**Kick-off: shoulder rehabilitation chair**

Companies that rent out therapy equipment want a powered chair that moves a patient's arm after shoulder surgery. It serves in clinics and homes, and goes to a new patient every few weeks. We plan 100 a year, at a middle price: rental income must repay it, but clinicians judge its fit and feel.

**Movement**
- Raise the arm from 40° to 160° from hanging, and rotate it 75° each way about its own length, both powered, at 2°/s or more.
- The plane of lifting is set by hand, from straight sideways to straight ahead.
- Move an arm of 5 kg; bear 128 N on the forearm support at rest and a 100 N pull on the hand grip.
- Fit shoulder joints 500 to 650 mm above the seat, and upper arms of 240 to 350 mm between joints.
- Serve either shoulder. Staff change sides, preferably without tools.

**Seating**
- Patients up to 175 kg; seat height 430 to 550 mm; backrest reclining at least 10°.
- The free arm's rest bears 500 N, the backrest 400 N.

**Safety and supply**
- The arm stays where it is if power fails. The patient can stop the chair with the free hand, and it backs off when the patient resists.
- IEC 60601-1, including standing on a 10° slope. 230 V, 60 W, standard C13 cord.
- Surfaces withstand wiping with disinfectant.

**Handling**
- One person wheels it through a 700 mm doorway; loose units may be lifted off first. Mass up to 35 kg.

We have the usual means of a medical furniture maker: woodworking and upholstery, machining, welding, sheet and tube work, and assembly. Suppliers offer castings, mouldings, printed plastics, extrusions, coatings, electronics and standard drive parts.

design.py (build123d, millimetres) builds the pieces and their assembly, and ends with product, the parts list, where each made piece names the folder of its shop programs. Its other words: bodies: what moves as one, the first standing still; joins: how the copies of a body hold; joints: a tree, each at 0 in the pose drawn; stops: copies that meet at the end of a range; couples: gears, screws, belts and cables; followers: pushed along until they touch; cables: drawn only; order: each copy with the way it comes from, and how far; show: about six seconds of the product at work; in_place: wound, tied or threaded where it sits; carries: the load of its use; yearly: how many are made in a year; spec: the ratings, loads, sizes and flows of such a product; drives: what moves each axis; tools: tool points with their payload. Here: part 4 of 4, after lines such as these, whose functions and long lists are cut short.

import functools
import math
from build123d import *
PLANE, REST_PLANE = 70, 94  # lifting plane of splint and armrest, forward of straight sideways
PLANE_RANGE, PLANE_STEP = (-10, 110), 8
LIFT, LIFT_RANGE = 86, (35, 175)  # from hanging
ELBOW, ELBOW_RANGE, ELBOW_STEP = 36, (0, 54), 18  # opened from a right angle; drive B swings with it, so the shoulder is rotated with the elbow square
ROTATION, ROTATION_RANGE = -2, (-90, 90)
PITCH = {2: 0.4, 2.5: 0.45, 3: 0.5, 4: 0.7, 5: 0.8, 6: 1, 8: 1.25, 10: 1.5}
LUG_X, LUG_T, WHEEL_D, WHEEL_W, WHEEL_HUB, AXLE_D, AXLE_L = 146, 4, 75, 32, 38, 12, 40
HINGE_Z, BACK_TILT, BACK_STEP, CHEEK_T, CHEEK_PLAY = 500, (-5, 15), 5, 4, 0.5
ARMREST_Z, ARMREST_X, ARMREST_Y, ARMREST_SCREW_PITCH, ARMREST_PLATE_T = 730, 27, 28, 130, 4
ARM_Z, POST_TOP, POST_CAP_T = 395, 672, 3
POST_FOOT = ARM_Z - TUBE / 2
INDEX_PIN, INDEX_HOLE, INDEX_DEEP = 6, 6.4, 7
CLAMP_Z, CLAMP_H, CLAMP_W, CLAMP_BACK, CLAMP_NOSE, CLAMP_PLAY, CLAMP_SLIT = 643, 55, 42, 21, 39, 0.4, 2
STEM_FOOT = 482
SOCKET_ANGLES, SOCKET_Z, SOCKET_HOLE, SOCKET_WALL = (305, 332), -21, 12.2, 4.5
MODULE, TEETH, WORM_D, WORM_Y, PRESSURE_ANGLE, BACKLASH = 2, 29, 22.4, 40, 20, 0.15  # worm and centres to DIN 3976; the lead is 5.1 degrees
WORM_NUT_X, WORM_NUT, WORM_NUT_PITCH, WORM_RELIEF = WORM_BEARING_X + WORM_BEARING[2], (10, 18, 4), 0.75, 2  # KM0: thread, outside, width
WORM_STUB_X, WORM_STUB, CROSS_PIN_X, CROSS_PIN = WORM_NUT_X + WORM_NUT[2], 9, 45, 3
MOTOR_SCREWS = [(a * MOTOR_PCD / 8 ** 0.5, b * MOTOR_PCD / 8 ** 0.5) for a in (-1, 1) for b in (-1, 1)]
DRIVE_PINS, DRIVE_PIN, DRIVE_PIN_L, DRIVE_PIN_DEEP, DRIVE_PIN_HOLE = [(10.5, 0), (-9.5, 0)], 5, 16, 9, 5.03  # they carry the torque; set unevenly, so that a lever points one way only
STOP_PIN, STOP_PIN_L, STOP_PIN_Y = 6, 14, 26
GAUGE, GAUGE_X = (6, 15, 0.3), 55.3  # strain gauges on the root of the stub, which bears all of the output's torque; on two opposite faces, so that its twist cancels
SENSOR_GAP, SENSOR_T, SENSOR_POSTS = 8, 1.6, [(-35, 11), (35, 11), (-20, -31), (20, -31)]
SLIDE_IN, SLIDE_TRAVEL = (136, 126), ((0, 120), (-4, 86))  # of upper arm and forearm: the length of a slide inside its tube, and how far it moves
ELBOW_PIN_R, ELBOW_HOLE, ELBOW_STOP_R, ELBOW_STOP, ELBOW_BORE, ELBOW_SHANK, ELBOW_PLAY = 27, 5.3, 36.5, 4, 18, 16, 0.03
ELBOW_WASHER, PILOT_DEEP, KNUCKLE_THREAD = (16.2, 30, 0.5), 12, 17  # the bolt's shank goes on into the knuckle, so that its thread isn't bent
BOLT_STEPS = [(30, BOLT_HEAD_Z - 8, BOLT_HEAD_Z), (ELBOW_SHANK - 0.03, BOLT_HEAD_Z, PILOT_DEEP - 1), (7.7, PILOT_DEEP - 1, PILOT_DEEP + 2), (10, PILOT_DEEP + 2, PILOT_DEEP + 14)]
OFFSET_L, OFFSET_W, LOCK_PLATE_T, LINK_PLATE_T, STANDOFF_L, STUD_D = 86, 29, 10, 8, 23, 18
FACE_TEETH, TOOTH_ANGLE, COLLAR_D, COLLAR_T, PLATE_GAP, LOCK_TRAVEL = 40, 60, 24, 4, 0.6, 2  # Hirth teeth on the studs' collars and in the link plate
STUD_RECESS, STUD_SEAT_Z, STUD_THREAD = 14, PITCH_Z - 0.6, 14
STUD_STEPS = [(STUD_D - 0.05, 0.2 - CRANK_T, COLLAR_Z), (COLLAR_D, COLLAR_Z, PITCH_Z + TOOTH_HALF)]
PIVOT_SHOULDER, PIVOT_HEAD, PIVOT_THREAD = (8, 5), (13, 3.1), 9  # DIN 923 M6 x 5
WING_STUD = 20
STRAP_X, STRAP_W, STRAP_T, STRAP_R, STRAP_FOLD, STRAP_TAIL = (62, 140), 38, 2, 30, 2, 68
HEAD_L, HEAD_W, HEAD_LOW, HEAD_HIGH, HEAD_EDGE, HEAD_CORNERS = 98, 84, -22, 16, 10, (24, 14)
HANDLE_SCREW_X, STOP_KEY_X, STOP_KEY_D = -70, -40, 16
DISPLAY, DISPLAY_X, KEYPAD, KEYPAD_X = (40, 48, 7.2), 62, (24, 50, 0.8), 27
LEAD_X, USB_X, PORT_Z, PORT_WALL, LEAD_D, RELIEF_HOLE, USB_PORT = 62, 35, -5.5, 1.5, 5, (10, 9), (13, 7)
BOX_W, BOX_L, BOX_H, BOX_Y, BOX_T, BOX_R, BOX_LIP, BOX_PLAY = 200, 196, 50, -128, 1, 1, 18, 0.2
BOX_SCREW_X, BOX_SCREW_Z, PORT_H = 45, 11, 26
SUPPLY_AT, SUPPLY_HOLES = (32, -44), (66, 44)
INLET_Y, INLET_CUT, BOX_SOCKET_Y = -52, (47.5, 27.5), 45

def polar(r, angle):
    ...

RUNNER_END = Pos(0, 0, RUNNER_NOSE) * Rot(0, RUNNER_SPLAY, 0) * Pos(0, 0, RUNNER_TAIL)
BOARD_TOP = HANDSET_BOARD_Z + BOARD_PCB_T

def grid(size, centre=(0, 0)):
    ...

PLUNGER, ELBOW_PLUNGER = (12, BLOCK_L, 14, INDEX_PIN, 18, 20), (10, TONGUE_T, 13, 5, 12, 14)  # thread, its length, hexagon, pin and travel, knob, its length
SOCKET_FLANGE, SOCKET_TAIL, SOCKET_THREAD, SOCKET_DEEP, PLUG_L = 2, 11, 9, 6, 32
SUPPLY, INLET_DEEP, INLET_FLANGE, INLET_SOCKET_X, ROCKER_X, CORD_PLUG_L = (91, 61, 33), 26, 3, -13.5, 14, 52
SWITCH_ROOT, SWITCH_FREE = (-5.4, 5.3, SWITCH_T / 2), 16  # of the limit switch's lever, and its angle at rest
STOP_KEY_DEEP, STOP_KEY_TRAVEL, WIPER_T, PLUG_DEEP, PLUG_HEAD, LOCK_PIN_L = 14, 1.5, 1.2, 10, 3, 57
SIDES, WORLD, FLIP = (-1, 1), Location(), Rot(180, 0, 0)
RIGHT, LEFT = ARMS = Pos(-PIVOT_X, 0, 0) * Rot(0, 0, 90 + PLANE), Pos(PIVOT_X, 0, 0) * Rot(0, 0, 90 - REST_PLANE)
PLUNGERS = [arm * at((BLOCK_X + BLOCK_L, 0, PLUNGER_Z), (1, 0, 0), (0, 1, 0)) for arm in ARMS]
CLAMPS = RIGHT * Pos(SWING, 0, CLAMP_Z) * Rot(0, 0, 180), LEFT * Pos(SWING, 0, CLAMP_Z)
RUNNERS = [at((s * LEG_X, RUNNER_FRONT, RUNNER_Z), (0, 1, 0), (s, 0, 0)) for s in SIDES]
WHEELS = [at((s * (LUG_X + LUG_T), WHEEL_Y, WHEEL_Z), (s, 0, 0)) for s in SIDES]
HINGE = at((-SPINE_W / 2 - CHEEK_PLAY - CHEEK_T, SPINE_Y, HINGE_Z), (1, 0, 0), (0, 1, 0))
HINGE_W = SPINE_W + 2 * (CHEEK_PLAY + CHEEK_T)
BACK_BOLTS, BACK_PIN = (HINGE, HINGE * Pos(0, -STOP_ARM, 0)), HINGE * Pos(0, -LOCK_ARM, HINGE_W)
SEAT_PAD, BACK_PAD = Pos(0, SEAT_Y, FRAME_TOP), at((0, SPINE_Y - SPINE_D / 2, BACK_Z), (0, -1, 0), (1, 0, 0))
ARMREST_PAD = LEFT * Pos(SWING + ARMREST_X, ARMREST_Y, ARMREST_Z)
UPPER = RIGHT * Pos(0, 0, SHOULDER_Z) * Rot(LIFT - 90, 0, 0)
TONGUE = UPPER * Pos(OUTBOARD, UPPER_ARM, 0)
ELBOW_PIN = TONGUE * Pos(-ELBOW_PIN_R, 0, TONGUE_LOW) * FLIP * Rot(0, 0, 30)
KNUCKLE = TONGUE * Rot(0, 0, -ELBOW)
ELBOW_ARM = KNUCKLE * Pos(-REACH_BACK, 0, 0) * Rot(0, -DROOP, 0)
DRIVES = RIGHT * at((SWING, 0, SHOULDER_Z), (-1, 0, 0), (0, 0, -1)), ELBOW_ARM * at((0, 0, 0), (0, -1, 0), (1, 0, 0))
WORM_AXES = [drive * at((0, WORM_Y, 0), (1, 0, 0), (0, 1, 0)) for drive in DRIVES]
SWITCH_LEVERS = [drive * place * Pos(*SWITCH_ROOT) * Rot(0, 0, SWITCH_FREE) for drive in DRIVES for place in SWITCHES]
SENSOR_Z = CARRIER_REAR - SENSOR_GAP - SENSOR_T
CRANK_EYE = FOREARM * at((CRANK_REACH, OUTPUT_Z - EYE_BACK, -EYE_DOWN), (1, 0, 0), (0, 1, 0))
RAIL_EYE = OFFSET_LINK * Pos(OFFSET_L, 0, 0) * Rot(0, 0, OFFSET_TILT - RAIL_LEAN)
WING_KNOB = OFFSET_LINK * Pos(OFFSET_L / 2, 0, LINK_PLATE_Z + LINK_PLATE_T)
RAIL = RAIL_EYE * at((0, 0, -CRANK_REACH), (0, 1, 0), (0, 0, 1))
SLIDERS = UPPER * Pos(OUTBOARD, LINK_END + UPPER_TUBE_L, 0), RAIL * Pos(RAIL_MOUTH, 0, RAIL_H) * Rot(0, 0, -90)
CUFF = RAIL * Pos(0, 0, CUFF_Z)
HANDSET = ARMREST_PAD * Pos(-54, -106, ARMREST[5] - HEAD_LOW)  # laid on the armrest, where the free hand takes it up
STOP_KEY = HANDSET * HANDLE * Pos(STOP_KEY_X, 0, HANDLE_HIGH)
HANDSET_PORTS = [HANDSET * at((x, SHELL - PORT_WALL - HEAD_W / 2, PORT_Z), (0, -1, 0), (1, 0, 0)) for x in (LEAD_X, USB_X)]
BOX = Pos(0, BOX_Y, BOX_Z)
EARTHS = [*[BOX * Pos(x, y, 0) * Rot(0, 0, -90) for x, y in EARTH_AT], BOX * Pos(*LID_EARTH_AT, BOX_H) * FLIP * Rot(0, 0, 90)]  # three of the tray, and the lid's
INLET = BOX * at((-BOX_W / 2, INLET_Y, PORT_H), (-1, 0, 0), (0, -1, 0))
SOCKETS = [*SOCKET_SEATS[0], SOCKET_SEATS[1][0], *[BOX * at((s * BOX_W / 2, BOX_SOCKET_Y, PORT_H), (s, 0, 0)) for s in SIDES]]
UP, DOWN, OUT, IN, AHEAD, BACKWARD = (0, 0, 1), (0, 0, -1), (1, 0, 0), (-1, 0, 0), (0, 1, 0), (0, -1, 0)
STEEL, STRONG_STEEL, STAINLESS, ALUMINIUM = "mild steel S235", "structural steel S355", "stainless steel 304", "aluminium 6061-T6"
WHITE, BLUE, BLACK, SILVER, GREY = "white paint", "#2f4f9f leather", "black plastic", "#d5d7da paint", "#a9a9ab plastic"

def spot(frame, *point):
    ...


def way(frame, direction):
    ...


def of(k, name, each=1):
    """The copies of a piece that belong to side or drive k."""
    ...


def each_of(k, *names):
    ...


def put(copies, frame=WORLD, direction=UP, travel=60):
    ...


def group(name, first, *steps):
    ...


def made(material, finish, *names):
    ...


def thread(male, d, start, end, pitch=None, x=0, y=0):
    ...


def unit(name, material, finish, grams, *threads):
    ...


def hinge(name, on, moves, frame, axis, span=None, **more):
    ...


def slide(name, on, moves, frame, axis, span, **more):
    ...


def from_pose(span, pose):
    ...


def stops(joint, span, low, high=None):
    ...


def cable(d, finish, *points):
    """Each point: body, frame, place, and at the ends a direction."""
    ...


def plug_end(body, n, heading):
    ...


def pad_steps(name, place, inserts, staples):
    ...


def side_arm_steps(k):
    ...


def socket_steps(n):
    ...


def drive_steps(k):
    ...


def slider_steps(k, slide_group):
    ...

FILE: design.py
def housing(k):
    return (each_of(k, "Gear carrier", "Bearing cap", "Main bearing outer", "Rear bearing outer", "Worm bearing outer", "Tail bush", "Bearing sleeve", "Motor plate", "Gear motor",
                    "Stop pin", "Sensor board", "Band", "Output cover", "Rear cover", "Wiper")
            + [copy for name, n in (("Stub screw", 2), ("Cap screw", 3), ("Motor screw", 4), ("Plate screw", 4), ("Switch plate", 2), ("Switch plate screw", 2), ("Limit switch", 2), ("Switch screw", 4),
                                    ("Torque gauge", 2), ("Sensor post", 4), ("Sensor screw", 4), ("Front cover screw", 4), ("Rear cover screw", 4)) for copy in of(k, name, n)]
            + [copy for n in ((0, 1), (2,))[k] for copy in each_of(n, "Socket", "Socket nut", "Cable plug")])


def output_parts(k):
    return each_of(k, "Output shaft", "Key", "Worm wheel", "Magnet holder", "Magnet", "Main bearing inner", "Rear bearing inner") + of(k, "Drive pin", 2)


def worm_parts(k):
    return each_of(k, "Worm", "Worm shaft", "Worm key", "Worm bearing inner", "Worm nut", "Coupling", "Cross pin", "Motor shaft")


def arm_parts(k):
    return each_of(k, "Hub", "Side arm", "Post", "Post cap", "Plunger block", "Plunger body", "Post clamp", "Clamp screw", "Post lever") + of(k, "Pivot bush", 2)


def stud_parts(k):
    return each_of(k, "Link stud", "Back ring", "Shoulder screw", "Stud cap", "Stud screw")


def earth_steps(k):
    return [put(of(k, name), EARTHS[k], UP, 20) for name in ("Earth washer", "Earth terminal", "Earth nut")]


def joined(how, k, *pairs):
    """Pairs of pieces; a name without a number is the copy of side or drive k."""
    return [[*[name if name[-1].isdigit() else f"{name}-{k + 1}" for name in pair], how] for pair in pairs]


STAPLES = range(1, 14), range(14, 26), range(26, 34)
INSERTS = range(1, 7), range(7, 9), range(9, 11)
HANDSET_PARTS = each_of(0, "Handset back", "Handset face", "Handset board", "Display", "Display gasket", "Display lens", "Keypad", "Stop key body", "Stop key nut", "Strain relief", "USB socket") + of(0, "Handset screw", 5)
GEAR_MOTOR = "planetary gear motor 32 mm, 24 V 20 W, 246:1, 6 N m, with Hall encoder"
WORM_BALL = "double-row angular contact ball bearing 3200-2RS, 10 x 30 x 14"
MAIN_BALL, REAR_BALL = "deep groove ball bearing 6906-2RS, 30 x 47 x 9", "deep groove ball bearing 6905-2RS, 25 x 42 x 9"
MICROSWITCH = "subminiature microswitch with simulated roller lever, 13 x 6, 3 A"
CASTOR = "solid wheel 75 x 32, bore 12, plain bearing, rubber, 50 kg"
SIDE_PLUNGER, SMALL_PLUNGER = "short index plunger M12x1.5 x 15, hardened pin 6, travel 6", "short index plunger M10x1 x 12, hardened pin 5, travel 5, stainless"
STOP_BUTTON, MAINS_INLET = "push button 16 mm, red, normally closed, 24 V 3 A", "medical mains inlet C14 with two fuses and a two-pole switch, 250 V 4 A, snap-in"
COLUMN_TRAVEL = POST_FOOT + POST_CAP_T - STEM_FOOT, CLAMP_Z + CLAMP_H - STEM_FOOT
STEM_TRAVEL = CLAMP_Z + CLAMP_H + ARMREST_PLATE_T - ARMREST_Z, COLUMN_TRAVEL[1]
REST_SWING = 7 - REST_PLANE, PLANE_RANGE[1] - REST_PLANE
OFFSET_SWING, LEAN_SWING = (-216, 27), (-198, 18)  # whole face teeth
KNOB_TURN = 360 * LOCK_TRAVEL / PITCH[6]
TEETH_FREE = {"wing knob": KNOB_TURN, "offset lock": LOCK_TRAVEL}
DOWEL = "hardened dowel pin {} m6 x {}, steel, ISO 8734"

# The ways of the cables and of the leads under the covers
MAINS_CORD = [(-200, -150, 362), (-245, -60, 280), (-290, 60, 174), (-399, 130, 53), (-510, 161, 4), (-709, 203, 4), (-818, 168, 4), (-977, 207, 4), (-1103, 225, 4)]
SPLINT_SLACK = [(-178, -83, 370), (-192, -88, 290), (-192, -88, 190), (-196, -58, 150), (-204, -32, 190), (-214, -36, 290), (-236, -60, 370)]  # reaches the other post, raised
SPLINT_CABLE = [(-252, -78, 440), (-242, -58, 590), (-262, -30, 692), (-335, 0, 815), (-372, 14, 895)]
ARM_SLACK = [(204, 130, -72), (212, 118, -130), (212, 150, -175), (212, 240, -158), (208, 257, -100), (190, 295, -70), (140, 330, -78), (85, 355, -92)]  # hangs behind drive B, and lets the slide right out
ELBOW_LOOP = [(10, -60, -70), (15, -12, -100), (30, 14, -112), (58, 21, -102)]
COIL_START, COIL, COIL_END = ((LEAD_X - 30, -84, -70), (-1, 0, -2)), [(305, -165, 625), (268, -125, 520), (256, -98, 440)], ((215, -84, 385), (-5, 0, -1))
DRIVE_BODIES, LEAD_Z = ("column", "elbow"), SENSOR_Z - 1.3  # the leads lie between the sensor board and the rear cover
MOTOR_LEAD = [(143, 40, -14), (138, 38, -20), (120, 34, -22), (70, 31, -22), (52, 27, -22.6), (44, 25.5, -25.5), (38.5, 24, LEAD_Z), (33.3, 19.3, LEAD_Z)]
DRIVE_LEADS = [  # the front gauge round the stub to the rear one, and on from there; the encoder and two switches
    (1.4, "yellow plastic", [(x, y, s * z) for s in (1, -1) for x, y, z in [(GAUGE_X, -4, 11.6), (54.5, -9, 12.6), (53.5, -14, 10), (53, -16, 4)][::s]]),
    (1.4, "yellow plastic", [(GAUGE_X, 4, -11.6), (54.8, 9, -15), (53.6, 10, -21.5), (47, 8.5, -26), (41, 4, -30), (35, 1, LEAD_Z)]),
    (1.6, "white plastic", [(x, y + 2.4, z) for x, y, z in MOTOR_LEAD[:-3]] + [(42, 31, -25.5), (34, 30, LEAD_Z), (28.5, 24.5, LEAD_Z)]),
    *[(1.1, "blue plastic", [(s * x, y, z) for x, y, z in points]) for s in SIDES for points in (
        [(21.6, 36.1, -22.9), (24, 39, -25), (22, 37.5, -30), (17, 32.5, LEAD_Z), (15.6, 28, LEAD_Z)], [(12.4, 40.3, -22.9), (13.3, 44, -25), (13.5, 40.5, -30), (14, 33, LEAD_Z), (14.4, 28, LEAD_Z)])]]
SOCKET_LEADS = [  # flat, and looped so that the rear cover can be laid aside while they are plugged in: drive, socket, way
    (0, 1, [(40, -22, -27), (35, -19, LEAD_Z), (25, -8, LEAD_Z), (17, 10, LEAD_Z), (2, 14, LEAD_Z), (-9, 0, LEAD_Z), (-23, -2, LEAD_Z)]),
    (0, 0, [(27.5, -38, -27), (27, -33, LEAD_Z), (24, -20, LEAD_Z), (12, -3, LEAD_Z), (2, -8, LEAD_Z), (-2, -19, LEAD_Z), (-14, -20, LEAD_Z)]),
    (1, 0, [(27.5, -38, -27), (27, -33, LEAD_Z), (24, -14, LEAD_Z), (17, 10, LEAD_Z), (2, 14, LEAD_Z), (-9, 0, LEAD_Z), (-23, -2, LEAD_Z)])]
BOX_LEADS = [  # live, neutral, the three earths, 24 V, and the sockets; the lid's earth is long enough for the tray to be lowered
    (2.4, "brown plastic", [(-74, -68, 30), (-40, -65, 29), (-8.5, -63, 21)]),
    (2.4, "blue plastic", [(-74, -62, 20), (-40, -56, 23), (-8.5, -53.5, 21)]),
    (2.4, "#b8c400 plastic", [(-74, -40, 32), (-60, -46, 24), (-61, -43, 8), (-64, -26, 3.5)]),
    (2.4, "#b8c400 plastic", [(-48, -26, 3.5), (-45, -37, 6), (-30, -43, 18), (-8.5, -44, 21)]),
    (2.4, "#b8c400 plastic", [(-80, -26, 3.5), (-85, -36, 4), (-93, -26, 6), (-90, 10, 8), (-84, 62, 9), (-76, 76, 26), (-78, 58, 41), (-72, 6, 42), (-62, -6, 43), (-55, 8, 46.5)]),
    (2, BLACK, [(-8.5, -34.5, 21), (-30, -30, 24), (-40, -5, 22), (-40, 15, 13)]),
    (2, "red plastic", [(-8.5, -25, 21), (-26, -20, 24), (-35, -3, 22), (-35, 15, 13)]),
    *[(4, "grey plastic", [(s * (BOX_W / 2 - SOCKET_TAIL), BOX_SOCKET_Y, PORT_H), (s * 66, BOX_SOCKET_Y, PORT_H), (s * 54, BOX_SOCKET_Y, 13)]) for s in SIDES]]
HANDSET_LEADS = [  # stop key, USB socket and the keypad's tail
    *[(1.4, "red plastic", [(-37, s * 3, -5), (-20, s * 2, -9), (14, s, -8), (25, s, -2)]) for s in SIDES],
    (2, BLACK, [(USB_X, -31.3, PORT_Z), (USB_X, -23, -7), (USB_X, -19, -2)]),
    (0.3, "clear", [(KEYPAD_X, 0, HEAD_HIGH - KEYPAD[2]), (KEYPAD_X, 0, BOARD_TOP)])]

product = {
    "name": "Shoulder rehabilitation chair",
    "yearly": 100,
    "pieces": {
        **made(STEEL, WHITE, "Runner", "Front leg", "Cross tube", "Floor tube", "Seat rail", "Seat horn", "Rear tie", "Hanger", "Pivot beam", "Rear leg", "Hinge cheek", "Wheel lug", "Pivot pin", "Back column",
               "Hub", "Side arm", "Post", "Post cap", "Plunger block", "Drive column", "Armrest stem"),
        **made(STRONG_STEEL, WHITE, "Armrest plate"),
        **made(ALUMINIUM, SILVER, "Forearm rail", "Rail saddle", "Tray perch", "Rail lug"),
        **made(STEEL, "zinc steel", "Index plate", "Switch plate"),
        **made(STRONG_STEEL, "zinc steel", "Lift cam", "Rotation cam"),
        **made(STRONG_STEEL, "#8a867e nickel", "Crank"),  # the cold-forming grade, plated: a stainless bar so narrow would bend under a hand's pull
        **made("galvanised steel DX51D", "zinc steel", "Box lid", "Box tray"),
        **made("steel C45", "steel", "Coupling"),
        "Worm shaft": {**made("alloy steel 42CrMo4", "steel", "Worm shaft")["Worm shaft"], "threads": [thread(True, WORM_NUT[0], WORM_NUT_X, WORM_STUB_X, WORM_NUT_PITCH)]},
        **made("alloy steel 42CrMo4", "steel", "Output shaft"),
        **made(STAINLESS, "stainless steel", "Elbow sector", "Elbow arm", "Stud cap"),
        "Link stud": {**made(STAINLESS, "stainless steel", "Link stud")["Link stud"],
                      "threads": [thread(False, 6, end, end + s * STUD_THREAD) for end, s in ((STUD_STEPS[0][1], 1), (STUD_SEAT_Z, -1))]},
        **made(STAINLESS, "#8a867e stainless steel", "Link plate"),
        "Elbow knuckle": {**made(STAINLESS, "stainless steel", "Elbow knuckle")["Elbow knuckle"], "threads": [thread(False, 10, PILOT_DEEP, PILOT_DEEP + KNUCKLE_THREAD)]},
        "Elbow bolt": {**made(STAINLESS, "stainless steel", "Elbow bolt")["Elbow bolt"], "threads": [thread(True, 10, *BOLT_STEPS[-1][1:])]},
        **made("acetal (POM)", BLACK, "Hand grip"),
        **made("acetal (POM)", "white plastic", "Back ring"),
        **made(ALUMINIUM, "aluminium", "Gear carrier", "Bearing cap", "Bearing sleeve", "Motor plate", "Magnet holder", "Lock plate", "Upper arm slide", "Elbow tongue", "Grip slide", "Grip stem"),
        **made(ALUMINIUM, "#1b1b1d anodised aluminium", "Post clamp", "Slide clamp"),
        **made(ALUMINIUM, WHITE, "Upper arm tube"),
        **made("aluminium 7075-T6", WHITE, "Shoulder link"),
        **made("aluminium 5052-H32", "black paint", "Forearm tray"),
        **made("PA12", WHITE, "Output cover", "Rear cover"),
        **made("PA12", BLACK, "Band", "Handset face", "Handset back"),
        **made("plywood", "plywood", "Seat board", "Back board", "Armrest board"),
        **made("foam", "#e6dfc4 foam", "Seat foam", "Back foam", "Armrest foam"),
        **made("leather", BLUE, "Seat cover", "Back cover", "Armrest cover"),
        **made("fabric", "black fabric", "Cuff", "Strap"),
        **made("foam", "black foam", "Display gasket"),
        **made("PC", "clear", "Display lens"),
        **made("FR4", "green", "Main board", "Sensor board", "Handset board"),
        # The pivot, stub, output, link, stud, shoulder and set screws and the worm's nut go in with threadlocker, which has no join of its own
        **{name: {"bought": size, "finish": "stainless steel"} for name, size in {
            "Axle nut": "ISO7040 M10", "Back bolt": "ISO7380 M8x60", "Back nut": "ISO7040 M8", "Seat screw": "ISO7380 M6x12", "Back screw": "ISO7380 M6x12",
            "Armrest screw": "ISO7380 M6x16", "Pivot screw": "ISO7380 M8x16", "Clamp screw": "ISO4762 M5x40", "Stub screw": "ISO7380 M6x16",
            "Cap screw": "ISO4762 M4x12", "Motor screw": "ISO10642 M3x12", "Plate screw": "ISO4762 M3x16", "Elbow set screw": "ISO4026 M5x8",
            "Switch screw": "ISO4762 M2x8", "Switch plate screw": "ISO7380 M3x8", "Sensor screw": "ISO7380 M2.5x6", "Front cover screw": "ISO7380 M3x16", "Rear cover screw": "ISO7380 M3x16",
            "Output screw": "ISO4762 M5x12", "Link screw": "ISO7380 M4x12", "Slider screw": "ISO7380 M5x12",
            "Crank screw": "ISO4762 M8x20", "Stud screw": "ISO10642 M6x16", "Tray screw": "ISO7380 M5x8", "Handset screw": "TAPPING 2.9x13", "Lid screw": "TAPPING 4.2x9.5", "Clinch nut": "CLINCH M4", "Box screw": "ISO7380 M4x8",
            "Supply screw": "ISO7380 M3x3", "Board standoff": "STANDOFF M3x8", "Board screw": "ISO7380 M3x6", "Earth stud": "STUD M4x12", "Earth nut": "ISO10511 M4"}.items()},
        "Foot cap": unit("tube end cap, over tube dia. 30", "PVC", BLACK, 7),
        "Cross plug": unit("tube end plug for tube 30 x 30 x 1.5", "polyethylene", BLACK, 4),
        "Rail plug": unit("tube end plug for tube 30 x 30 x 2", "polyethylene", BLACK, 4),
        "Beam plug": unit("tube end plug for tube 40 x 40 x 2", "polyethylene", BLACK, 6),
        "Column plug": unit("tube end plug for tube 40 x 20 x 2", "polyethylene", BLACK, 4),
        "Rail end plug": unit("tube end plug for flat oval tube 40 x 20 x 2", "polyethylene", BLACK, 3),
        "Slide end plug": unit("tube end plug for flat oval tube 35 x 15 x 2", "polyethylene", BLACK, 2),
        "Axle": unit("shoulder screw 12 x 40, M10, ISO 7379, 12.9", "alloy steel 12.9", "blackened steel", 58, thread(True, 10, -3, -16)),
        "Wheel centre": unit(CASTOR, "pa6", "grey plastic", 50),
        "Wheel tread": unit(CASTOR, "rubber", "black rubber", 62),
        "Back pin": unit("ball lock pin 6 x 50, T handle, stainless, 16 kN double shear", "stainless steel with a pa6 handle", BLACK, 20),
        **dict.fromkeys(("Post lever", "Grip lever"), unit("adjustable clamping lever M6 x 30, lever 45 mm, zinc", "zinc die casting on a steel stud", SILVER, 39, thread(True, 6, 0, -30))),
        "Arm lever": unit("adjustable clamping lever M6 x 20, lever 45 mm, zinc", "zinc die casting on a steel stud", SILVER, 37, thread(True, 6, 0, -20)),
        "Wing knob": unit(f"wing knob 34 mm with stud M6 x {WING_STUD}", "pa6 on a steel stud", BLACK, 12, thread(True, 6, 0, -WING_STUD)),
        "Crank washer": unit("wedge lock washer pair M8, 8.7 x 13.5 x 2.5, DIN 25201, stainless", "stainless steel 316", "stainless steel", 1.5),
        "Shoulder screw": unit("slotted shoulder screw DIN 923 M6 x 5, shoulder 8, head 13", "stainless steel 303", "stainless steel", 6.8, thread(True, 6, -1.5, -PIVOT_THREAD)),
        "Board insert": unit("flanged screw-in insert for wood M6, 10 x 12, steel", "mild steel", "zinc steel", 4.4, thread(False, 6, -10.7, 1.3), thread(True, 10, 0, -10.7, -2.5)),
        "Staple": unit("staple 80/8, crown 12.8 x leg 8, upholstery", "zinc steel", "zinc steel", 0.13),
        "Pivot bush": unit("flanged sintered bush 25 x 32 x 20, flange 39 x 3.5", "sintered bronze SINT-A50, oil-soaked", "bronze", 50),
        "Pivot washer": unit("large washer ISO 7093 M8 x 24 x 2", "zinc steel", "zinc steel", 6.2),
        "Plunger body": unit(SIDE_PLUNGER, "zinc steel", "blackened steel", 15, thread(True, PLUNGER[0], 0, -PLUNGER[1], 1.5)),
        "Plunger pin": unit(SIDE_PLUNGER, "hardened steel pin with a pa6 knob", BLACK, 10),
        "Elbow plunger body": unit(SMALL_PLUNGER, "stainless steel 303", "stainless steel", 8, thread(True, ELBOW_PLUNGER[0], 0, -ELBOW_PLUNGER[1], 1)),
        "Elbow plunger pin": unit(SMALL_PLUNGER, "hardened stainless steel 420", "stainless steel", 15),
        "Elbow bush": unit("wrapped composite bush 16 x 18 x 12", "mild steel strip with sintered bronze and PTFE lining", "tin-plated steel", 4.8),
        "Elbow stop": unit(DOWEL.format(ELBOW_STOP, 16), "hardened steel, 60 HRC", "ground steel", 1.6),
        "Stop pin": unit(DOWEL.format(STOP_PIN, STOP_PIN_L), "hardened steel, 60 HRC", "ground steel", 3.1),
        "Drive pin": unit(DOWEL.format(DRIVE_PIN, DRIVE_PIN_L), "hardened steel, 60 HRC", "ground steel", 2.4),
        "Grip pin": unit("spring pin ISO 8752 4 x 30", "spring steel", "blackened steel", 1.9),
        "Thrust washer": unit("PTFE-faced thrust washer 16 x 30 x 0.5", "PTFE on steel", "grey plastic", 1.6),
        "Key": unit("parallel key DIN6885 A 8 x 7 x 25, steel C45", "steel C45", "bright steel", 10.2),
        "Worm key": unit("parallel key DIN6885 A 3 x 3 x 16, steel C45", "steel C45", "bright steel", 1.1),
        "Worm": unit("worm, case-hardened 58 HRC with ground flanks, module 2, one start, right hand, pitch diameter 22.4, bore 10 with keyway", "case-hardening steel 16MnCr5", "ground steel", 66),
        # Worm and wheel are bought as a matched pair. The wheel's chamber is packed with 15 g of synthetic worm gear grease, NLGI 1. At 65 N m its flanks bear 535 MPa of the 660 that DIN 3996 allows
        "Worm wheel": unit("throated worm wheel, module 2, 29 teeth, face 18, for a right-hand worm of 22.4 at centres 40, bore 25 with keyway, 80 N m", "aluminium bronze CuAl10Ni", "bronze", 360),
        "Worm nut": unit("bearing lock nut KM0, M10 x 0.75, 18 x 4", "steel C45", "steel", 4.5, thread(False, WORM_NUT[0], 0, WORM_NUT[2], WORM_NUT_PITCH)),
        "Magnet": unit("sensor magnet 6 x 2.5, NdFeB N35H, magnetised across its diameter", "NdFeB", "nickel", 0.53),
        "Main bearing outer": unit(MAIN_BALL, "bearing steel 100Cr6", "steel", 28),
        "Main bearing inner": unit(MAIN_BALL, "bearing steel 100Cr6", "steel", 20),
        "Rear bearing outer": unit(REAR_BALL, "bearing steel 100Cr6", "steel", 25),
        "Rear bearing inner": unit(REAR_BALL, "bearing steel 100Cr6", "steel", 17),
        "Tail bush": unit("sintered bush 8 x 12 x 10", "sintered bronze SINT-A50, oil-soaked", "bronze", 4),
        "Worm bearing outer": unit(WORM_BALL, "bearing steel 100Cr6", "steel", 33),
        "Worm bearing inner": unit(WORM_BALL, "bearing steel 100Cr6", "steel", 17),
        "Cross pin": unit("slotted spring pin ISO 8752 3 x 14, heavy duty, 6.32 kN", "spring steel", "blackened steel", 0.5),
        "Gear motor": unit(GEAR_MOTOR, "steel", "zinc steel", 340, *[thread(False, 3, 0, 5.5, None, x, y) for x, y in MOTOR_SCREWS]),
        "Motor shaft": unit(GEAR_MOTOR, "hardened steel", "steel", 8),
        "Limit switch": unit(MICROSWITCH, "pbt", BLACK, 0.55),
        "Switch lever": unit(MICROSWITCH, "stainless spring steel 301", "stainless steel", 0.1),
        "Torque gauge": unit("foil strain gauge rosette 15 x 6 for aluminium, two half bridges of 1000 ohm, for bending and for shear, sealed, with lead", "polyimide", "brown plastic", 0.1),
        "Sensor post": unit("male-female hexagon standoff M2.5 x 8 + 6, brass", "brass", "brass", 1.4, thread(True, 2.5, 0, -6), thread(False, 2.5, SENSOR_GAP, SENSOR_GAP - 5)),
        "Wiper": unit("self-adhesive felt ring 29 x 40 x 1.2", "felt", "grey felt", 0.2),
        **{name: unit(f"M9 circular panel socket, keyed, {pins} pins, 1 A", "brass, nickel plated", "black paint", 8, thread(True, 12, 0, -8, 0.5),
                      thread(False, SOCKET_THREAD, SOCKET_FLANGE, SOCKET_FLANGE - SOCKET_DEEP, 0.5)) for name, pins in (("Socket", 8), ("Handset socket", 6))},
        **{name: unit(f"M9 circular cable plug, keyed, {pins} pins, 1 A, with coupling ring", "pa66", BLACK, 9, thread(True, SOCKET_THREAD, 0, -SOCKET_DEEP, 0.5))
           for name, pins in (("Cable plug", 8), ("Handset plug", 6))},
        "Socket nut": unit("panel nut M12 x 0.5", "brass, nickel plated", "nickel", 1.2, thread(False, 12, 0, 2.5, 0.5)),
        "Blanking plug": unit("snap-in hole plug for a 12 mm hole", "pa66", "white plastic", 0.8),
        **dict.fromkeys(("Hook tape", "Loop tape"), unit("hook-and-loop pair 25 x 40, self-adhesive hook and sew-on loop", "polyamide fabric", "black fabric", 0.5)),
        "Strap ring": unit("rectangular strap ring for 38 mm webbing, wire 3 mm", "steel", "blackened steel", 6),
        "Display": unit("graphic LCD module 128 x 64, 40 x 48, 5 V, on pins", "glass", "#20303a plastic", 16),
        "Keypad": unit("self-adhesive membrane keypad, 4 keys", "PET", "dark grey plastic", 1.3),
        "Stop key body": unit(STOP_BUTTON, "pa66", BLACK, 4, thread(True, STOP_KEY_D, 0, -STOP_KEY_DEEP, 1)),
        "Stop key": unit(STOP_BUTTON, "pc", "red plastic", 1),
        "Stop key nut": unit("panel nut M16 x 1", "pa66", BLACK, 0.5, thread(False, STOP_KEY_D, 0, 2.5, 1)),
        "Strain relief": unit("strain relief bushing, hole 10 x 9, round cord 5", "pa6", BLACK, 0.95),
        "USB socket": unit("USB panel socket 13 x 7, snap-in", "pbt", BLACK, 1.5),
        "Power supply": unit("enclosed medical power supply 24 V 65 W, 2.7 A, IEC 60601-1, 2 x MOPP, 4 kV, for BF applied parts, 91 x 61 x 33", "aluminium", "aluminium", 180,
                             *[thread(False, 3, 0, 3, None, x, y) for x, y in grid(SUPPLY_HOLES)]),
        "Earth washer": unit("toothed lock washer DIN 6797 A 4.3", "spring steel", "zinc steel", 0.1),
        "Earth terminal": unit("ring terminal M4, 1.5 mm2", "copper, tinned", "tin", 0.8),
        "Mains inlet": unit(MAINS_INLET, "pa6", BLACK, 27),
        "Mains rocker": unit(MAINS_INLET, "pc", "red plastic", 1.5),
        "Cord plug": unit("IEC C13 connector, 10 A, moulded on the mains cord", "PVC", BLACK, 28),
    },
    "bodies": {
        "frame": ["Pivot beam-1"],
        **{name: each_of(k, "Wheel centre", "Wheel tread") for k, name in enumerate(("right wheel", "left wheel"))},
        "backrest": each_of(0, "Back column", "Back board", "Back foam", "Back cover") + each_of(1, "Back bolt", "Back nut") + of(0, "Column plug", 2) + of(0, "Back screw", 2)
        + [f"Board insert-{n}" for n in INSERTS[1]] + [f"Staple-{n}" for n in STAPLES[1]],
        "back pin": ["Back pin-1"],
        "right arm": arm_parts(0),
        "left arm": arm_parts(1),
        "right plunger": ["Plunger pin-1"],
        "left plunger": ["Plunger pin-2"],
        "armrest": each_of(0, "Armrest stem", "Armrest plate", "Armrest board", "Armrest foam", "Armrest cover") + of(0, "Armrest screw", 2) + HANDSET_PARTS
        + [f"Board insert-{n}" for n in INSERTS[2]] + [f"Staple-{n}" for n in STAPLES[2]],
        "stop key": ["Stop key-1"],
        "mains rocker": ["Mains rocker-1"],
        "column": ["Drive column-1"] + housing(0),
        **{f"switch lever {n}": [f"Switch lever-{n}"] for n in range(1, 5)},
        "lift worm": worm_parts(0),
        "upper arm": output_parts(0) + each_of(0, "Lift cam", "Shoulder link", "Upper arm tube", "Slide clamp", "Slider screw", "Arm lever") + of(0, "Output screw", 4) + of(0, "Link screw", 2),
        "upper arm slide": each_of(0, "Upper arm slide", "Elbow tongue", "Elbow bush", "Elbow stop", "Elbow plunger body") + of(0, "Thrust washer", 2),
        "elbow plunger": ["Elbow plunger pin-1"],
        "elbow": each_of(0, "Elbow sector", "Elbow knuckle", "Elbow bolt", "Elbow set screw", "Elbow arm", "Blanking plug") + housing(1),
        "rotation worm": worm_parts(1),
        "crank": output_parts(1) + each_of(0, "Rotation cam", "Crank", "Crank washer", "Crank screw") + stud_parts(0),
        "offset link": ["Link plate-1"],
        "lock plate": ["Lock plate-1"],
        "wing knob": ["Wing knob-1"],
        "forearm": stud_parts(1) + each_of(0, "Rail lug", "Rail saddle", "Forearm rail", "Rail end plug", "Tray perch", "Forearm tray", "Cuff", "Grip lever") + each_of(1, "Slide clamp", "Slider screw")
        + [copy for name in ("Tray screw", "Hook tape", "Loop tape", "Strap", "Strap ring") for copy in of(0, name, 2)],
        "grip": each_of(0, "Grip slide", "Slide end plug", "Grip stem", "Hand grip", "Grip pin"),
    },
    "joins": [
        *[join for k in (0, 1) for join in [
            *joined("weld", k, ("Front leg", "Runner"), ("Front leg", "Cross tube-1"), ("Runner", "Floor tube-1"), ("Seat rail", "Cross tube-1"), ("Seat horn", "Cross tube-1"), ("Seat rail", "Rear tie-1"),
                    ("Hanger", "Seat rail"), ("Hanger", "Pivot beam-1"), ("Rear leg", "Seat rail"), ("Rear leg", "Floor tube-1"), ("Hinge cheek", "Rear tie-1"),
                    ("Wheel lug", "Floor tube-1"), ("Pivot pin", "Pivot beam-1"), ("Side arm", "Hub"), ("Side arm", "Post"), ("Post cap", "Post"), ("Plunger block", "Side arm")),
            *joined("press", k, ("Foot cap", "Runner"), (f"Foot cap-{k + 3}", "Runner"), ("Cross plug", "Cross tube-1"), (f"Cross plug-{k + 3}", "Floor tube-1"), ("Rail plug", "Seat rail"),
                    (f"Rail plug-{k + 3}", "Seat horn"), ("Beam plug", "Pivot beam-1"), ("Column plug", "Back column-1"), *[(bush, "Hub") for bush in of(k, "Pivot bush", 2)],
                    ("Tail bush", "Gear carrier"), ("Stop pin", "Gear carrier"), *[(part, "Worm shaft") for part in ("Cross pin", "Worm key", "Worm bearing inner")],
                    *[(part, "Output shaft") for part in each_of(k, "Key", "Main bearing inner", "Rear bearing inner", "Magnet holder") + of(k, "Drive pin", 2)],
                    ("Link stud", ("Crank-1", "Rail lug-1")[k]), ("Back ring", "Link stud")),
            *joined("glue", k, ("Magnet", "Magnet holder"), (("Lift cam-1", "Rotation cam-1")[k], "Output shaft"), ("Wiper", "Output cover"), *[(gauge, "Gear carrier") for gauge in of(k, "Torque gauge", 2)],
                    ("Slide clamp", ("Upper arm tube-1", "Forearm rail-1")[k]), ("Hook tape", "Forearm tray-1")),
            *joined("clamp", k, ("Post clamp", "Post")),
            *joined("sew", k, ("Loop tape", "Cuff-1")),
            *joined("tie", k, ("Strap", "Forearm tray-1"))]],
        *joined("weld", 0, ("Armrest stem", "Armrest plate"), ("Elbow tongue", "Upper arm slide"), ("Elbow sector", "Elbow knuckle"), ("Elbow arm", "Elbow knuckle"),
                ("Rail lug", "Rail saddle"), ("Rail saddle", "Forearm rail"), ("Tray perch", "Forearm rail"), ("Grip stem", "Grip slide")),
        *joined("press", 0, ("Rail end plug", "Forearm rail"), ("Slide end plug", "Grip slide"), ("Elbow bush", "Elbow tongue"), ("Elbow stop", "Elbow tongue"),
                ("Grip pin", "Grip stem"), ("Earth stud-4", "Box lid"), *[(part, "Box tray") for part in of(0, "Clinch nut", 4) + of(0, "Board standoff", 4) + of(0, "Earth stud", 3)]),
        *[join for name in ("Seat", "Back", "Armrest") for join in joined("glue", 0, (f"{name} foam", f"{name} board"), (f"{name} cover", f"{name} foam"))],
        *joined("glue", 0, *[(part, "Handset face") for part in ("Keypad", "Display lens", "Display gasket")], ("Upper arm tube", "Shoulder link")),
        *joined("press", 0, ("Cord plug", "Mains inlet")),  # plugged in, and held by its contacts
        *joined("solder", 0, ("Display", "Handset board")),
        *joined("snap", 0, ("Mains inlet", "Box tray"), ("Blanking plug", "Rear cover-2"), ("USB socket", "Handset back"), ("Strain relief", "Handset back")),
        *joined("rests", 0, ("Handset back", "Armrest cover")),
    ],
    # For the left arm, splint and armrest change posts, the column going in turned half round; the upper arm slide is drawn out past its lever and turned over;
    # the crank is freed with a 6 mm key and turned over on its two pins, which take it one way only. Its screw is drawn up to 18 N m, which keeps the joint shut up to 150 N m.
    # The crank's eye then lies 50 mm nearer the shoulder, and the offset link is swung across and set five teeth steeper to make that good. The joints are those of the right arm
    "joints": [
        hinge("plane", "frame", "right arm", RIGHT * Pos(0, 0, ARM_Z), UP, from_pose(PLANE_RANGE, PLANE), after={"plane lock": INDEX_PIN}, holds_by=["Plunger pin-1", "Index plate-1"]),
        slide("plane lock", "right arm", "right plunger", PLUNGERS[0], UP, (0, INDEX_PIN)),
        slide("height", "right arm", "column", CLAMPS[0], UP, COLUMN_TRAVEL, comes_out=True, holds_by=["Post clamp-1", "Drive column-1"]),

        hinge("lift", "column", "upper arm", DRIVES[0], DOWN, from_pose(LIFT_RANGE, LIFT)),
        hinge("lift worm", "column", "lift worm", WORM_AXES[0], UP),
        slide("upper arm length", "upper arm", "upper arm slide", SLIDERS[0], AHEAD, SLIDE_TRAVEL[0], holds_by=["Arm lever-1", "Upper arm slide-1"]),
        slide("elbow lock", "upper arm slide", "elbow plunger", ELBOW_PIN, UP, (0, ELBOW_PLUNGER[3])),
        hinge("elbow", "upper arm slide", "elbow", TONGUE, DOWN, from_pose(ELBOW_RANGE, ELBOW), after={"elbow lock": ELBOW_PLUNGER[3]}, holds_by=["Elbow plunger pin-1", "Elbow sector-1"]),
        hinge("rotation", "elbow", "crank", DRIVES[1], DOWN, from_pose(ROTATION_RANGE, ROTATION)),
        hinge("rotation worm", "elbow", "rotation worm", WORM_AXES[1], UP),
        hinge("forearm offset", "crank", "lock plate", CRANK_EYE * Pos(0, 0, STANDOFF_L), UP, OFFSET_SWING, after=TEETH_FREE, holds_by=["Link stud-1", "Link plate-1"]),
        slide("offset lock", "lock plate", "offset link", WING_KNOB, UP, (0, LOCK_TRAVEL), after={"wing knob": KNOB_TURN}, holds_by=["Wing knob-1", "Link plate-1"]),
        {**hinge("wing knob", "lock plate", "wing knob", WING_KNOB, UP, (0, 360 * (WING_STUD - LINK_PLATE_T) / PITCH[6]), pitch=PITCH[6], comes_out=True), "type": "screw"},
        hinge("forearm lean", "lock plate", "forearm", RAIL_EYE * Pos(0, 0, STANDOFF_L), UP, LEAN_SWING, after=TEETH_FREE, holds_by=["Link stud-2", "Link plate-1"]),
        slide("forearm length", "forearm", "grip", SLIDERS[1], AHEAD, SLIDE_TRAVEL[1], holds_by=["Grip lever-1", "Grip slide-1"]),
        hinge("armrest swing", "frame", "left arm", LEFT * Pos(0, 0, ARM_Z), DOWN, REST_SWING, after={"armrest lock": INDEX_PIN}, holds_by=["Plunger pin-2", "Index plate-2"]),
        slide("armrest lock", "left arm", "left plunger", PLUNGERS[1], UP, (0, INDEX_PIN)),
        slide("armrest height", "left arm", "armrest", CLAMPS[1], UP, STEM_TRAVEL, comes_out=True, holds_by=["Post clamp-2", "Armrest stem-1"]),
        hinge("back tilt", "frame", "backrest", HINGE * Pos(0, 0, HINGE_W / 2), DOWN, BACK_TILT, after={"back lock": LOCK_PIN_L}, holds_by=["Back pin-1", "Hinge cheek-1"]),
        slide("back lock", "backrest", "back pin", BACK_PIN, UP, (0, LOCK_PIN_L), comes_out=True),
        *[hinge(name, "frame", name, wheel * Pos(0, 0, AXLE_L / 2), UP) for name, wheel in zip(("right wheel", "left wheel"), WHEELS)],
        *[hinge(f"switch lever {n}", "column" if n < 3 else "elbow", f"switch lever {n}", lever, DOWN, (0, SWITCH_FREE)) for n, lever in enumerate(SWITCH_LEVERS, 1)],
        slide("stop key", "armrest", "stop key", STOP_KEY, DOWN, (0, STOP_KEY_TRAVEL)),
        hinge("mains switch", "frame", "mains rocker", INLET * Pos(ROCKER_X, 0, 2), IN, (0, 18)),
    ],
    "stops": [
        *stops("plane", from_pose(PLANE_RANGE, PLANE), ["Plunger block-1", "Index plate-1"]),
        *stops("height", COLUMN_TRAVEL[:1], ["Drive column-1", "Post cap-1"]),
        *stops("armrest height", STEM_TRAVEL[:1], ["Armrest plate-1", "Post clamp-2"]),
        *stops("upper arm length", SLIDE_TRAVEL[0], ["Upper arm slide-1", "Arm lever-1"]),
        *stops("forearm length", SLIDE_TRAVEL[1], ["Grip slide-1", "Grip lever-1"]),
        *stops("elbow", from_pose(ELBOW_RANGE, ELBOW), ["Elbow sector-1", "Elbow stop-1"]),
        *stops("back tilt", BACK_TILT, ["Back bolt-2", "Hinge cheek-1"]),
        *stops("offset lock", (0, LOCK_TRAVEL), ["Link plate-1", "Link stud-1"], ["Link plate-1", "Shoulder screw-1"]),
    ],
    "couples": [{"follows": f"{name} worm", "drive": name, "ratio": -TEETH, "between": each_of(k, "Worm", "Worm wheel")} for k, name in enumerate(("lift", "rotation"))],
    "followers": [{"joint": f"switch lever {n}", "between": [f"Switch lever-{n}", "Lift cam-1" if n < 3 else "Rotation cam-1"], "toward": -1} for n in range(1, 5)],
    # 6 N m through the 29:1 worm, at 42%, is 73 N m. With both telescopes right out and the elbow in its last hole, splint and 5 kg in the cuff take about 60.
    # Neither drive has a brake of its own: the worm locks itself at rest, and behind it stand the gearbox and the shorted motor
    "drives": [{"joint": name, "by": each_of(k, "Gear motor", "Motor shaft"), "rated": rated, "peak": peak, "speed": 2.5, "brake": True}
               for k, (name, rated, peak) in enumerate((("lift", 65, 70), ("rotation", 20, 25)))],
    "tools": [{"on": "Forearm tray-1", "at": spot(CUFF, sum(STRAP_X) / 2, 0, 0), "payload_kg": 5}],
    # Mains, 230 V 0.5 A: cord, fused inlet with its switch, medical power supply. Each earth wire has its own terminal and stud: the inlet's, the supply's and the lid's.
    # 24 V, 2.7 A: from the supply to the main board, and through the stop relay and a MOSFET to two H-bridges. Dividers cap their currents at 0.64 and 0.26 A, the peak torques.
    # The relay closes without current; the MOSFET then charges the bridges' capacitor at 0.4 A. It goes off with the relay's coil, and so backs up the contact,
    # and the controller sees before each start that both are open.
    # The worms lock themselves, so a motor's current doesn't tell the load on a lowering stroke. Strain gauges on each carrier's stub give the output's torque instead:
    # the controller learns it over the first stroke, and reverses at a difference either way that is set for the patient, from 3 N m. That is about 30 N at the knee
    # of the shoulder link, which nears the column at 4 mm/s. The shunts check the gauges on each lifting stroke.
    # A stub's two rosettes lie on opposite faces and are wired in parallel, so that they read its bending and shear alike, and its twist cancels.
    # 5 V, 0.5 A: from the main board's regulator to its controller, both sensor boards and the hand controller, whose USB socket is for service only.
    # The grey cable carries both motors' pairs, 5 V and the RS-485 pair to drive A; the second grey cable takes drive B's on from there.
    # Each sensor board reads its angle sensor, strain gauges and Hall encoder. Its two limit switches break the motor's own leads, and diodes let it run back.
    # The coiled lead carries 5 V, the RS-485 pair, and the pair of the stop key, which lies in the relay's coil circuit. The relay holds itself: once the key
    # or the watchdog has dropped it, it stays off until a new start. The controller reads the key too, and asks for a press before each session, which proves the lead.
    "cables": [
        cable(6.5, "black rubber", ("frame", INLET, (INLET_SOCKET_X, 0, CORD_PLUG_L), UP), *[("frame", WORLD, p) for p in MAINS_CORD]),
        cable(5, GREY, plug_end("frame", 3, UP), *[("frame", WORLD, p) for p in SPLINT_SLACK + SPLINT_CABLE[:2]], *[("column", WORLD, p) for p in SPLINT_CABLE[2:]], plug_end("column", 1, DOWN)),
        cable(5, GREY, plug_end("column", 0, UP), *[("upper arm", UPPER, p) for p in ARM_SLACK], *[("elbow", ELBOW_ARM, p) for p in ELBOW_LOOP], plug_end("elbow", 2, DOWN)),
        cable(LEAD_D, "black rubber", ("armrest", HANDSET, (LEAD_X, -25, -4), (0, -3, -1)), ("armrest", HANDSET_PORTS[0], (0, 0, -9), UP), ("armrest", HANDSET_PORTS[0], (0, 0, 7), UP),
              ("armrest", HANDSET, (LEAD_X - 6, -72, -30)), ("armrest", HANDSET, *COIL_START)),
        cable(13, "black rubber", ("armrest", HANDSET, *COIL_START), *[("frame", WORLD, p) for p in COIL], ("frame", WORLD, *COIL_END)),
        cable(LEAD_D, "black rubber", ("frame", WORLD, *COIL_END), plug_end("frame", 4, DOWN)),
        *[cable(d, finish, *[(body, drive, p) for p in points]) for body, drive in zip(DRIVE_BODIES, DRIVES) for d, finish, points in [(2.2, "red plastic", MOTOR_LEAD), *DRIVE_LEADS]],
        *[cable(1.2, "grey plastic", *[(DRIVE_BODIES[k], DRIVES[k], p) for p in [(*polar(49.7, SOCKET_ANGLES[n]), SOCKET_Z - 2), *points]]) for k, n, points in SOCKET_LEADS],
        *[cable(d, finish, *[("frame", BOX, p) for p in points]) for d, finish, points in BOX_LEADS],
        *[cable(d, finish, *[("armrest", HANDSET, p) for p in points]) for d, finish, points in HANDSET_LEADS],
    ],
    "order": [
        {"put": ["Floor tube-1"]}, put(of(0, "Runner", 2), WORLD, BACKWARD, 80), put(of(0, "Rear leg", 2)), put(of(0, "Front leg", 2)), put("Cross tube-1"), put(of(0, "Seat rail", 2) + of(0, "Seat horn", 2)), put("Rear tie-1"),
        put(of(0, "Hanger", 2), WORLD, DOWN), put("Pivot beam-1", WORLD, DOWN), put(of(0, "Pivot pin", 2)), put(of(0, "Hinge cheek", 2), WORLD, AHEAD), put(of(0, "Wheel lug", 2), WORLD, AHEAD),
        put(of(0, "Foot cap", 2) + of(1, "Rail plug", 2), WORLD, BACKWARD), *[put(f"Foot cap-{k + 3}", place * RUNNER_END) for k, place in enumerate(RUNNERS)], put(of(0, "Rail plug", 2), WORLD, AHEAD),
        *[step for k, s in enumerate(SIDES) for step in (
            put([f"Cross plug-{k + 1}", f"Cross plug-{k + 3}", *of(k, "Beam plug")], WORLD, (s, 0, 0)), put(each_of(k, "Wheel centre", "Wheel tread"), WORLD, AHEAD),
            put(of(k, "Axle"), WHEELS[k], UP, 100), put(of(k, "Axle nut"), WHEELS[k], DOWN), *side_arm_steps(k))],
        pad_steps("Seat", SEAT_PAD, INSERTS[0], STAPLES[0]), put("@Seat"), put(of(0, "Seat screw", 6), WORLD, DOWN),
        group("lid", "Box lid-1", put("Earth stud-4")), put("@lid", WORLD, DOWN), put(of(0, "Lid screw", 4), WORLD, DOWN),
        group("box", "Box tray-1", put(of(0, "Clinch nut", 2), BOX, AHEAD, 10), put(of(1, "Clinch nut", 2), BOX, BACKWARD, 10), put(of(0, "Board standoff", 4) + of(0, "Earth stud", 3), BOX, DOWN),
              *socket_steps(3), *socket_steps(4), *[step for k in range(3) for step in earth_steps(k)], put(["Mains inlet-1", "Mains rocker-1"], INLET),
              put("Power supply-1"), put(of(0, "Supply screw", 4), BOX, DOWN), put("Main board-1"), put(of(0, "Board screw", 4))),
        *earth_steps(3), put("@box", BOX, DOWN, 80), put(of(0, "Box screw", 2), BOX, BACKWARD), put(of(1, "Box screw", 2), BOX, AHEAD),
        pad_steps("Back", BACK_PAD, INSERTS[1], STAPLES[1]),
        group("backrest", "Back column-1", put("Column plug-1", WORLD, DOWN), put("Column plug-2"), put("@Back", BACK_PAD), put(of(0, "Back screw", 2), BACK_PAD, DOWN)),
        put("@backrest", WORLD, UP, 150), put(of(0, "Back bolt", 2), HINGE, DOWN, 70), put(of(0, "Back nut", 2), HINGE, UP, 30), put("Back pin-1", HINGE),
        pad_steps("Armrest", ARMREST_PAD, INSERTS[2], STAPLES[2]),
        group("armrest", "Armrest stem-1", put("Armrest plate-1"), put("@Armrest"), put(of(0, "Armrest screw", 2), WORLD, DOWN)), put("@armrest", WORLD, UP, 260),
        *drive_steps(0), *drive_steps(1),
        group("column", "Drive column-1", put("@drive 1"), put(of(0, "Stub screw", 2), DRIVES[0], DOWN)), put("@column", WORLD, UP, 260),
        put("Shoulder link-1", DRIVES[0]), put(of(0, "Output screw", 4), DRIVES[0]), put("Upper arm tube-1", UPPER, AHEAD), put(of(0, "Link screw", 2), UPPER),
        group("knuckle", "Elbow knuckle-1", put("Elbow sector-1", KNUCKLE, DOWN), put("Elbow arm-1", KNUCKLE, IN)),
        group("elbow", "Elbow tongue-1", put("Upper arm slide-1", TONGUE, BACKWARD), put(["Elbow bush-1", "Elbow stop-1"], TONGUE, DOWN), put(["Elbow plunger body-1", "Elbow plunger pin-1"], TONGUE, DOWN),
              put("Thrust washer-1", TONGUE), put("@knuckle", TONGUE), put("Thrust washer-2", TONGUE, DOWN), put("Elbow bolt-1", TONGUE, DOWN), put("Elbow set screw-1", KNUCKLE, OUT)),
        *slider_steps(0, "@elbow"), put("@drive 2", DRIVES[1], IN, 200), put(of(1, "Stub screw", 2), DRIVES[1], DOWN),
        group("grip", "Grip slide-1", put("Grip stem-1", RAIL), put("Slide end plug-1", RAIL, OUT), put("Hand grip-1", RAIL), put("Grip pin-1", RAIL, OUT)),
        group("cuff", "Cuff-1", *[put(each_of(k, "Loop tape", "Hook tape"), RAIL, DOWN) for k in (0, 1)]),
        *[group(f"strap {k + 1}", of(k, "Strap ring"), {"put": of(k, "Strap"), "in_place": "threaded"}) for k in (0, 1)],
        group("offset link", "Lock plate-1", put(of(0, "Link stud", 2), RAIL, OUT), put(of(0, "Back ring", 2), RAIL, IN), put("Link plate-1", RAIL, OUT),
              put(of(0, "Shoulder screw", 2), RAIL, OUT), put("Wing knob-1", RAIL, OUT), put("Crank-1", RAIL, IN), put("Stud cap-1", RAIL, IN), put("Stud screw-1", RAIL, IN)),
        group("forearm", "Forearm rail-1", put("Rail saddle-1", RAIL, DOWN), put("Rail lug-1", RAIL, DOWN), put("Tray perch-1", RAIL), put("Rail end plug-1", RAIL, IN),
              put("@strap 1", RAIL), put("@strap 2", RAIL), put("Forearm tray-1", RAIL, IN, 200), put(of(0, "Tray screw", 2), RAIL),
              {"put": ["@cuff"], "path": [way(RAIL, (0, 0, 5)), way(RAIL, (-200, 0, 0))]}, *slider_steps(1, "@grip"),
              put("@offset link", RAIL, OUT), put("Stud cap-2", RAIL, IN), put("Stud screw-2", RAIL, IN)),
        put("@forearm", DRIVES[1]), put("Crank washer-1", DRIVES[1], UP, 10), put("Crank screw-1", DRIVES[1], UP, 25),
        group("handset face", "Handset face-1", put(["Keypad-1", "Display lens-1"], HANDSET), put("Display gasket-1", HANDSET, DOWN),
              put(["Stop key body-1", "Stop key-1"], STOP_KEY), put("Stop key nut-1", STOP_KEY, DOWN)),
        group("handset", "Handset back-1", put(["Strain relief-1", "USB socket-1"], HANDSET_PORTS[0]), put("Handset board-1", HANDSET), put("Display-1", HANDSET), put("@handset face", HANDSET),
              put(of(0, "Handset screw", 5), HANDSET, DOWN)),
        put("@handset"), *[put(plug, socket, UP, 12) for plug, socket in zip(of(0, "Cable plug", 4) + ["Handset plug-1"], SOCKETS)], put("Cord plug-1", INLET, UP, 25),
    ],
    "carries": [{"on": ["Seat cover-1"], "newtons": 1720}],
    "spec": {"grams": 27000, "volts": 230, "watts": 60,
             "loads": [{"on": "Forearm tray-1", "newtons": 128, "way": DOWN}, {"on": "Hand grip-1", "newtons": 100, "way": way(RAIL, AHEAD)},
                       {"on": "Armrest cover-1", "newtons": 500, "way": DOWN}, {"on": "Back cover-1", "newtons": 400, "way": AHEAD}]},
    "show": [{"move": {"plane lock": INDEX_PIN, "elbow lock": ELBOW_PLUNGER[3]}, "seconds": 0.3},
             {"move": {"plane": -4 * PLANE_STEP, "elbow": -ELBOW, "upper arm length": SLIDE_TRAVEL[0][1]}, "seconds": 1}, {"move": {"plane lock": 0, "elbow lock": 0}, "seconds": 0.3},
             {"move": {"lift": -45}, "seconds": 1.2}, {"move": {"lift": 60, "rotation": 60}, "seconds": 2.2}, {"move": {"lift": 0, "rotation": -40}, "seconds": 1.6}],
}
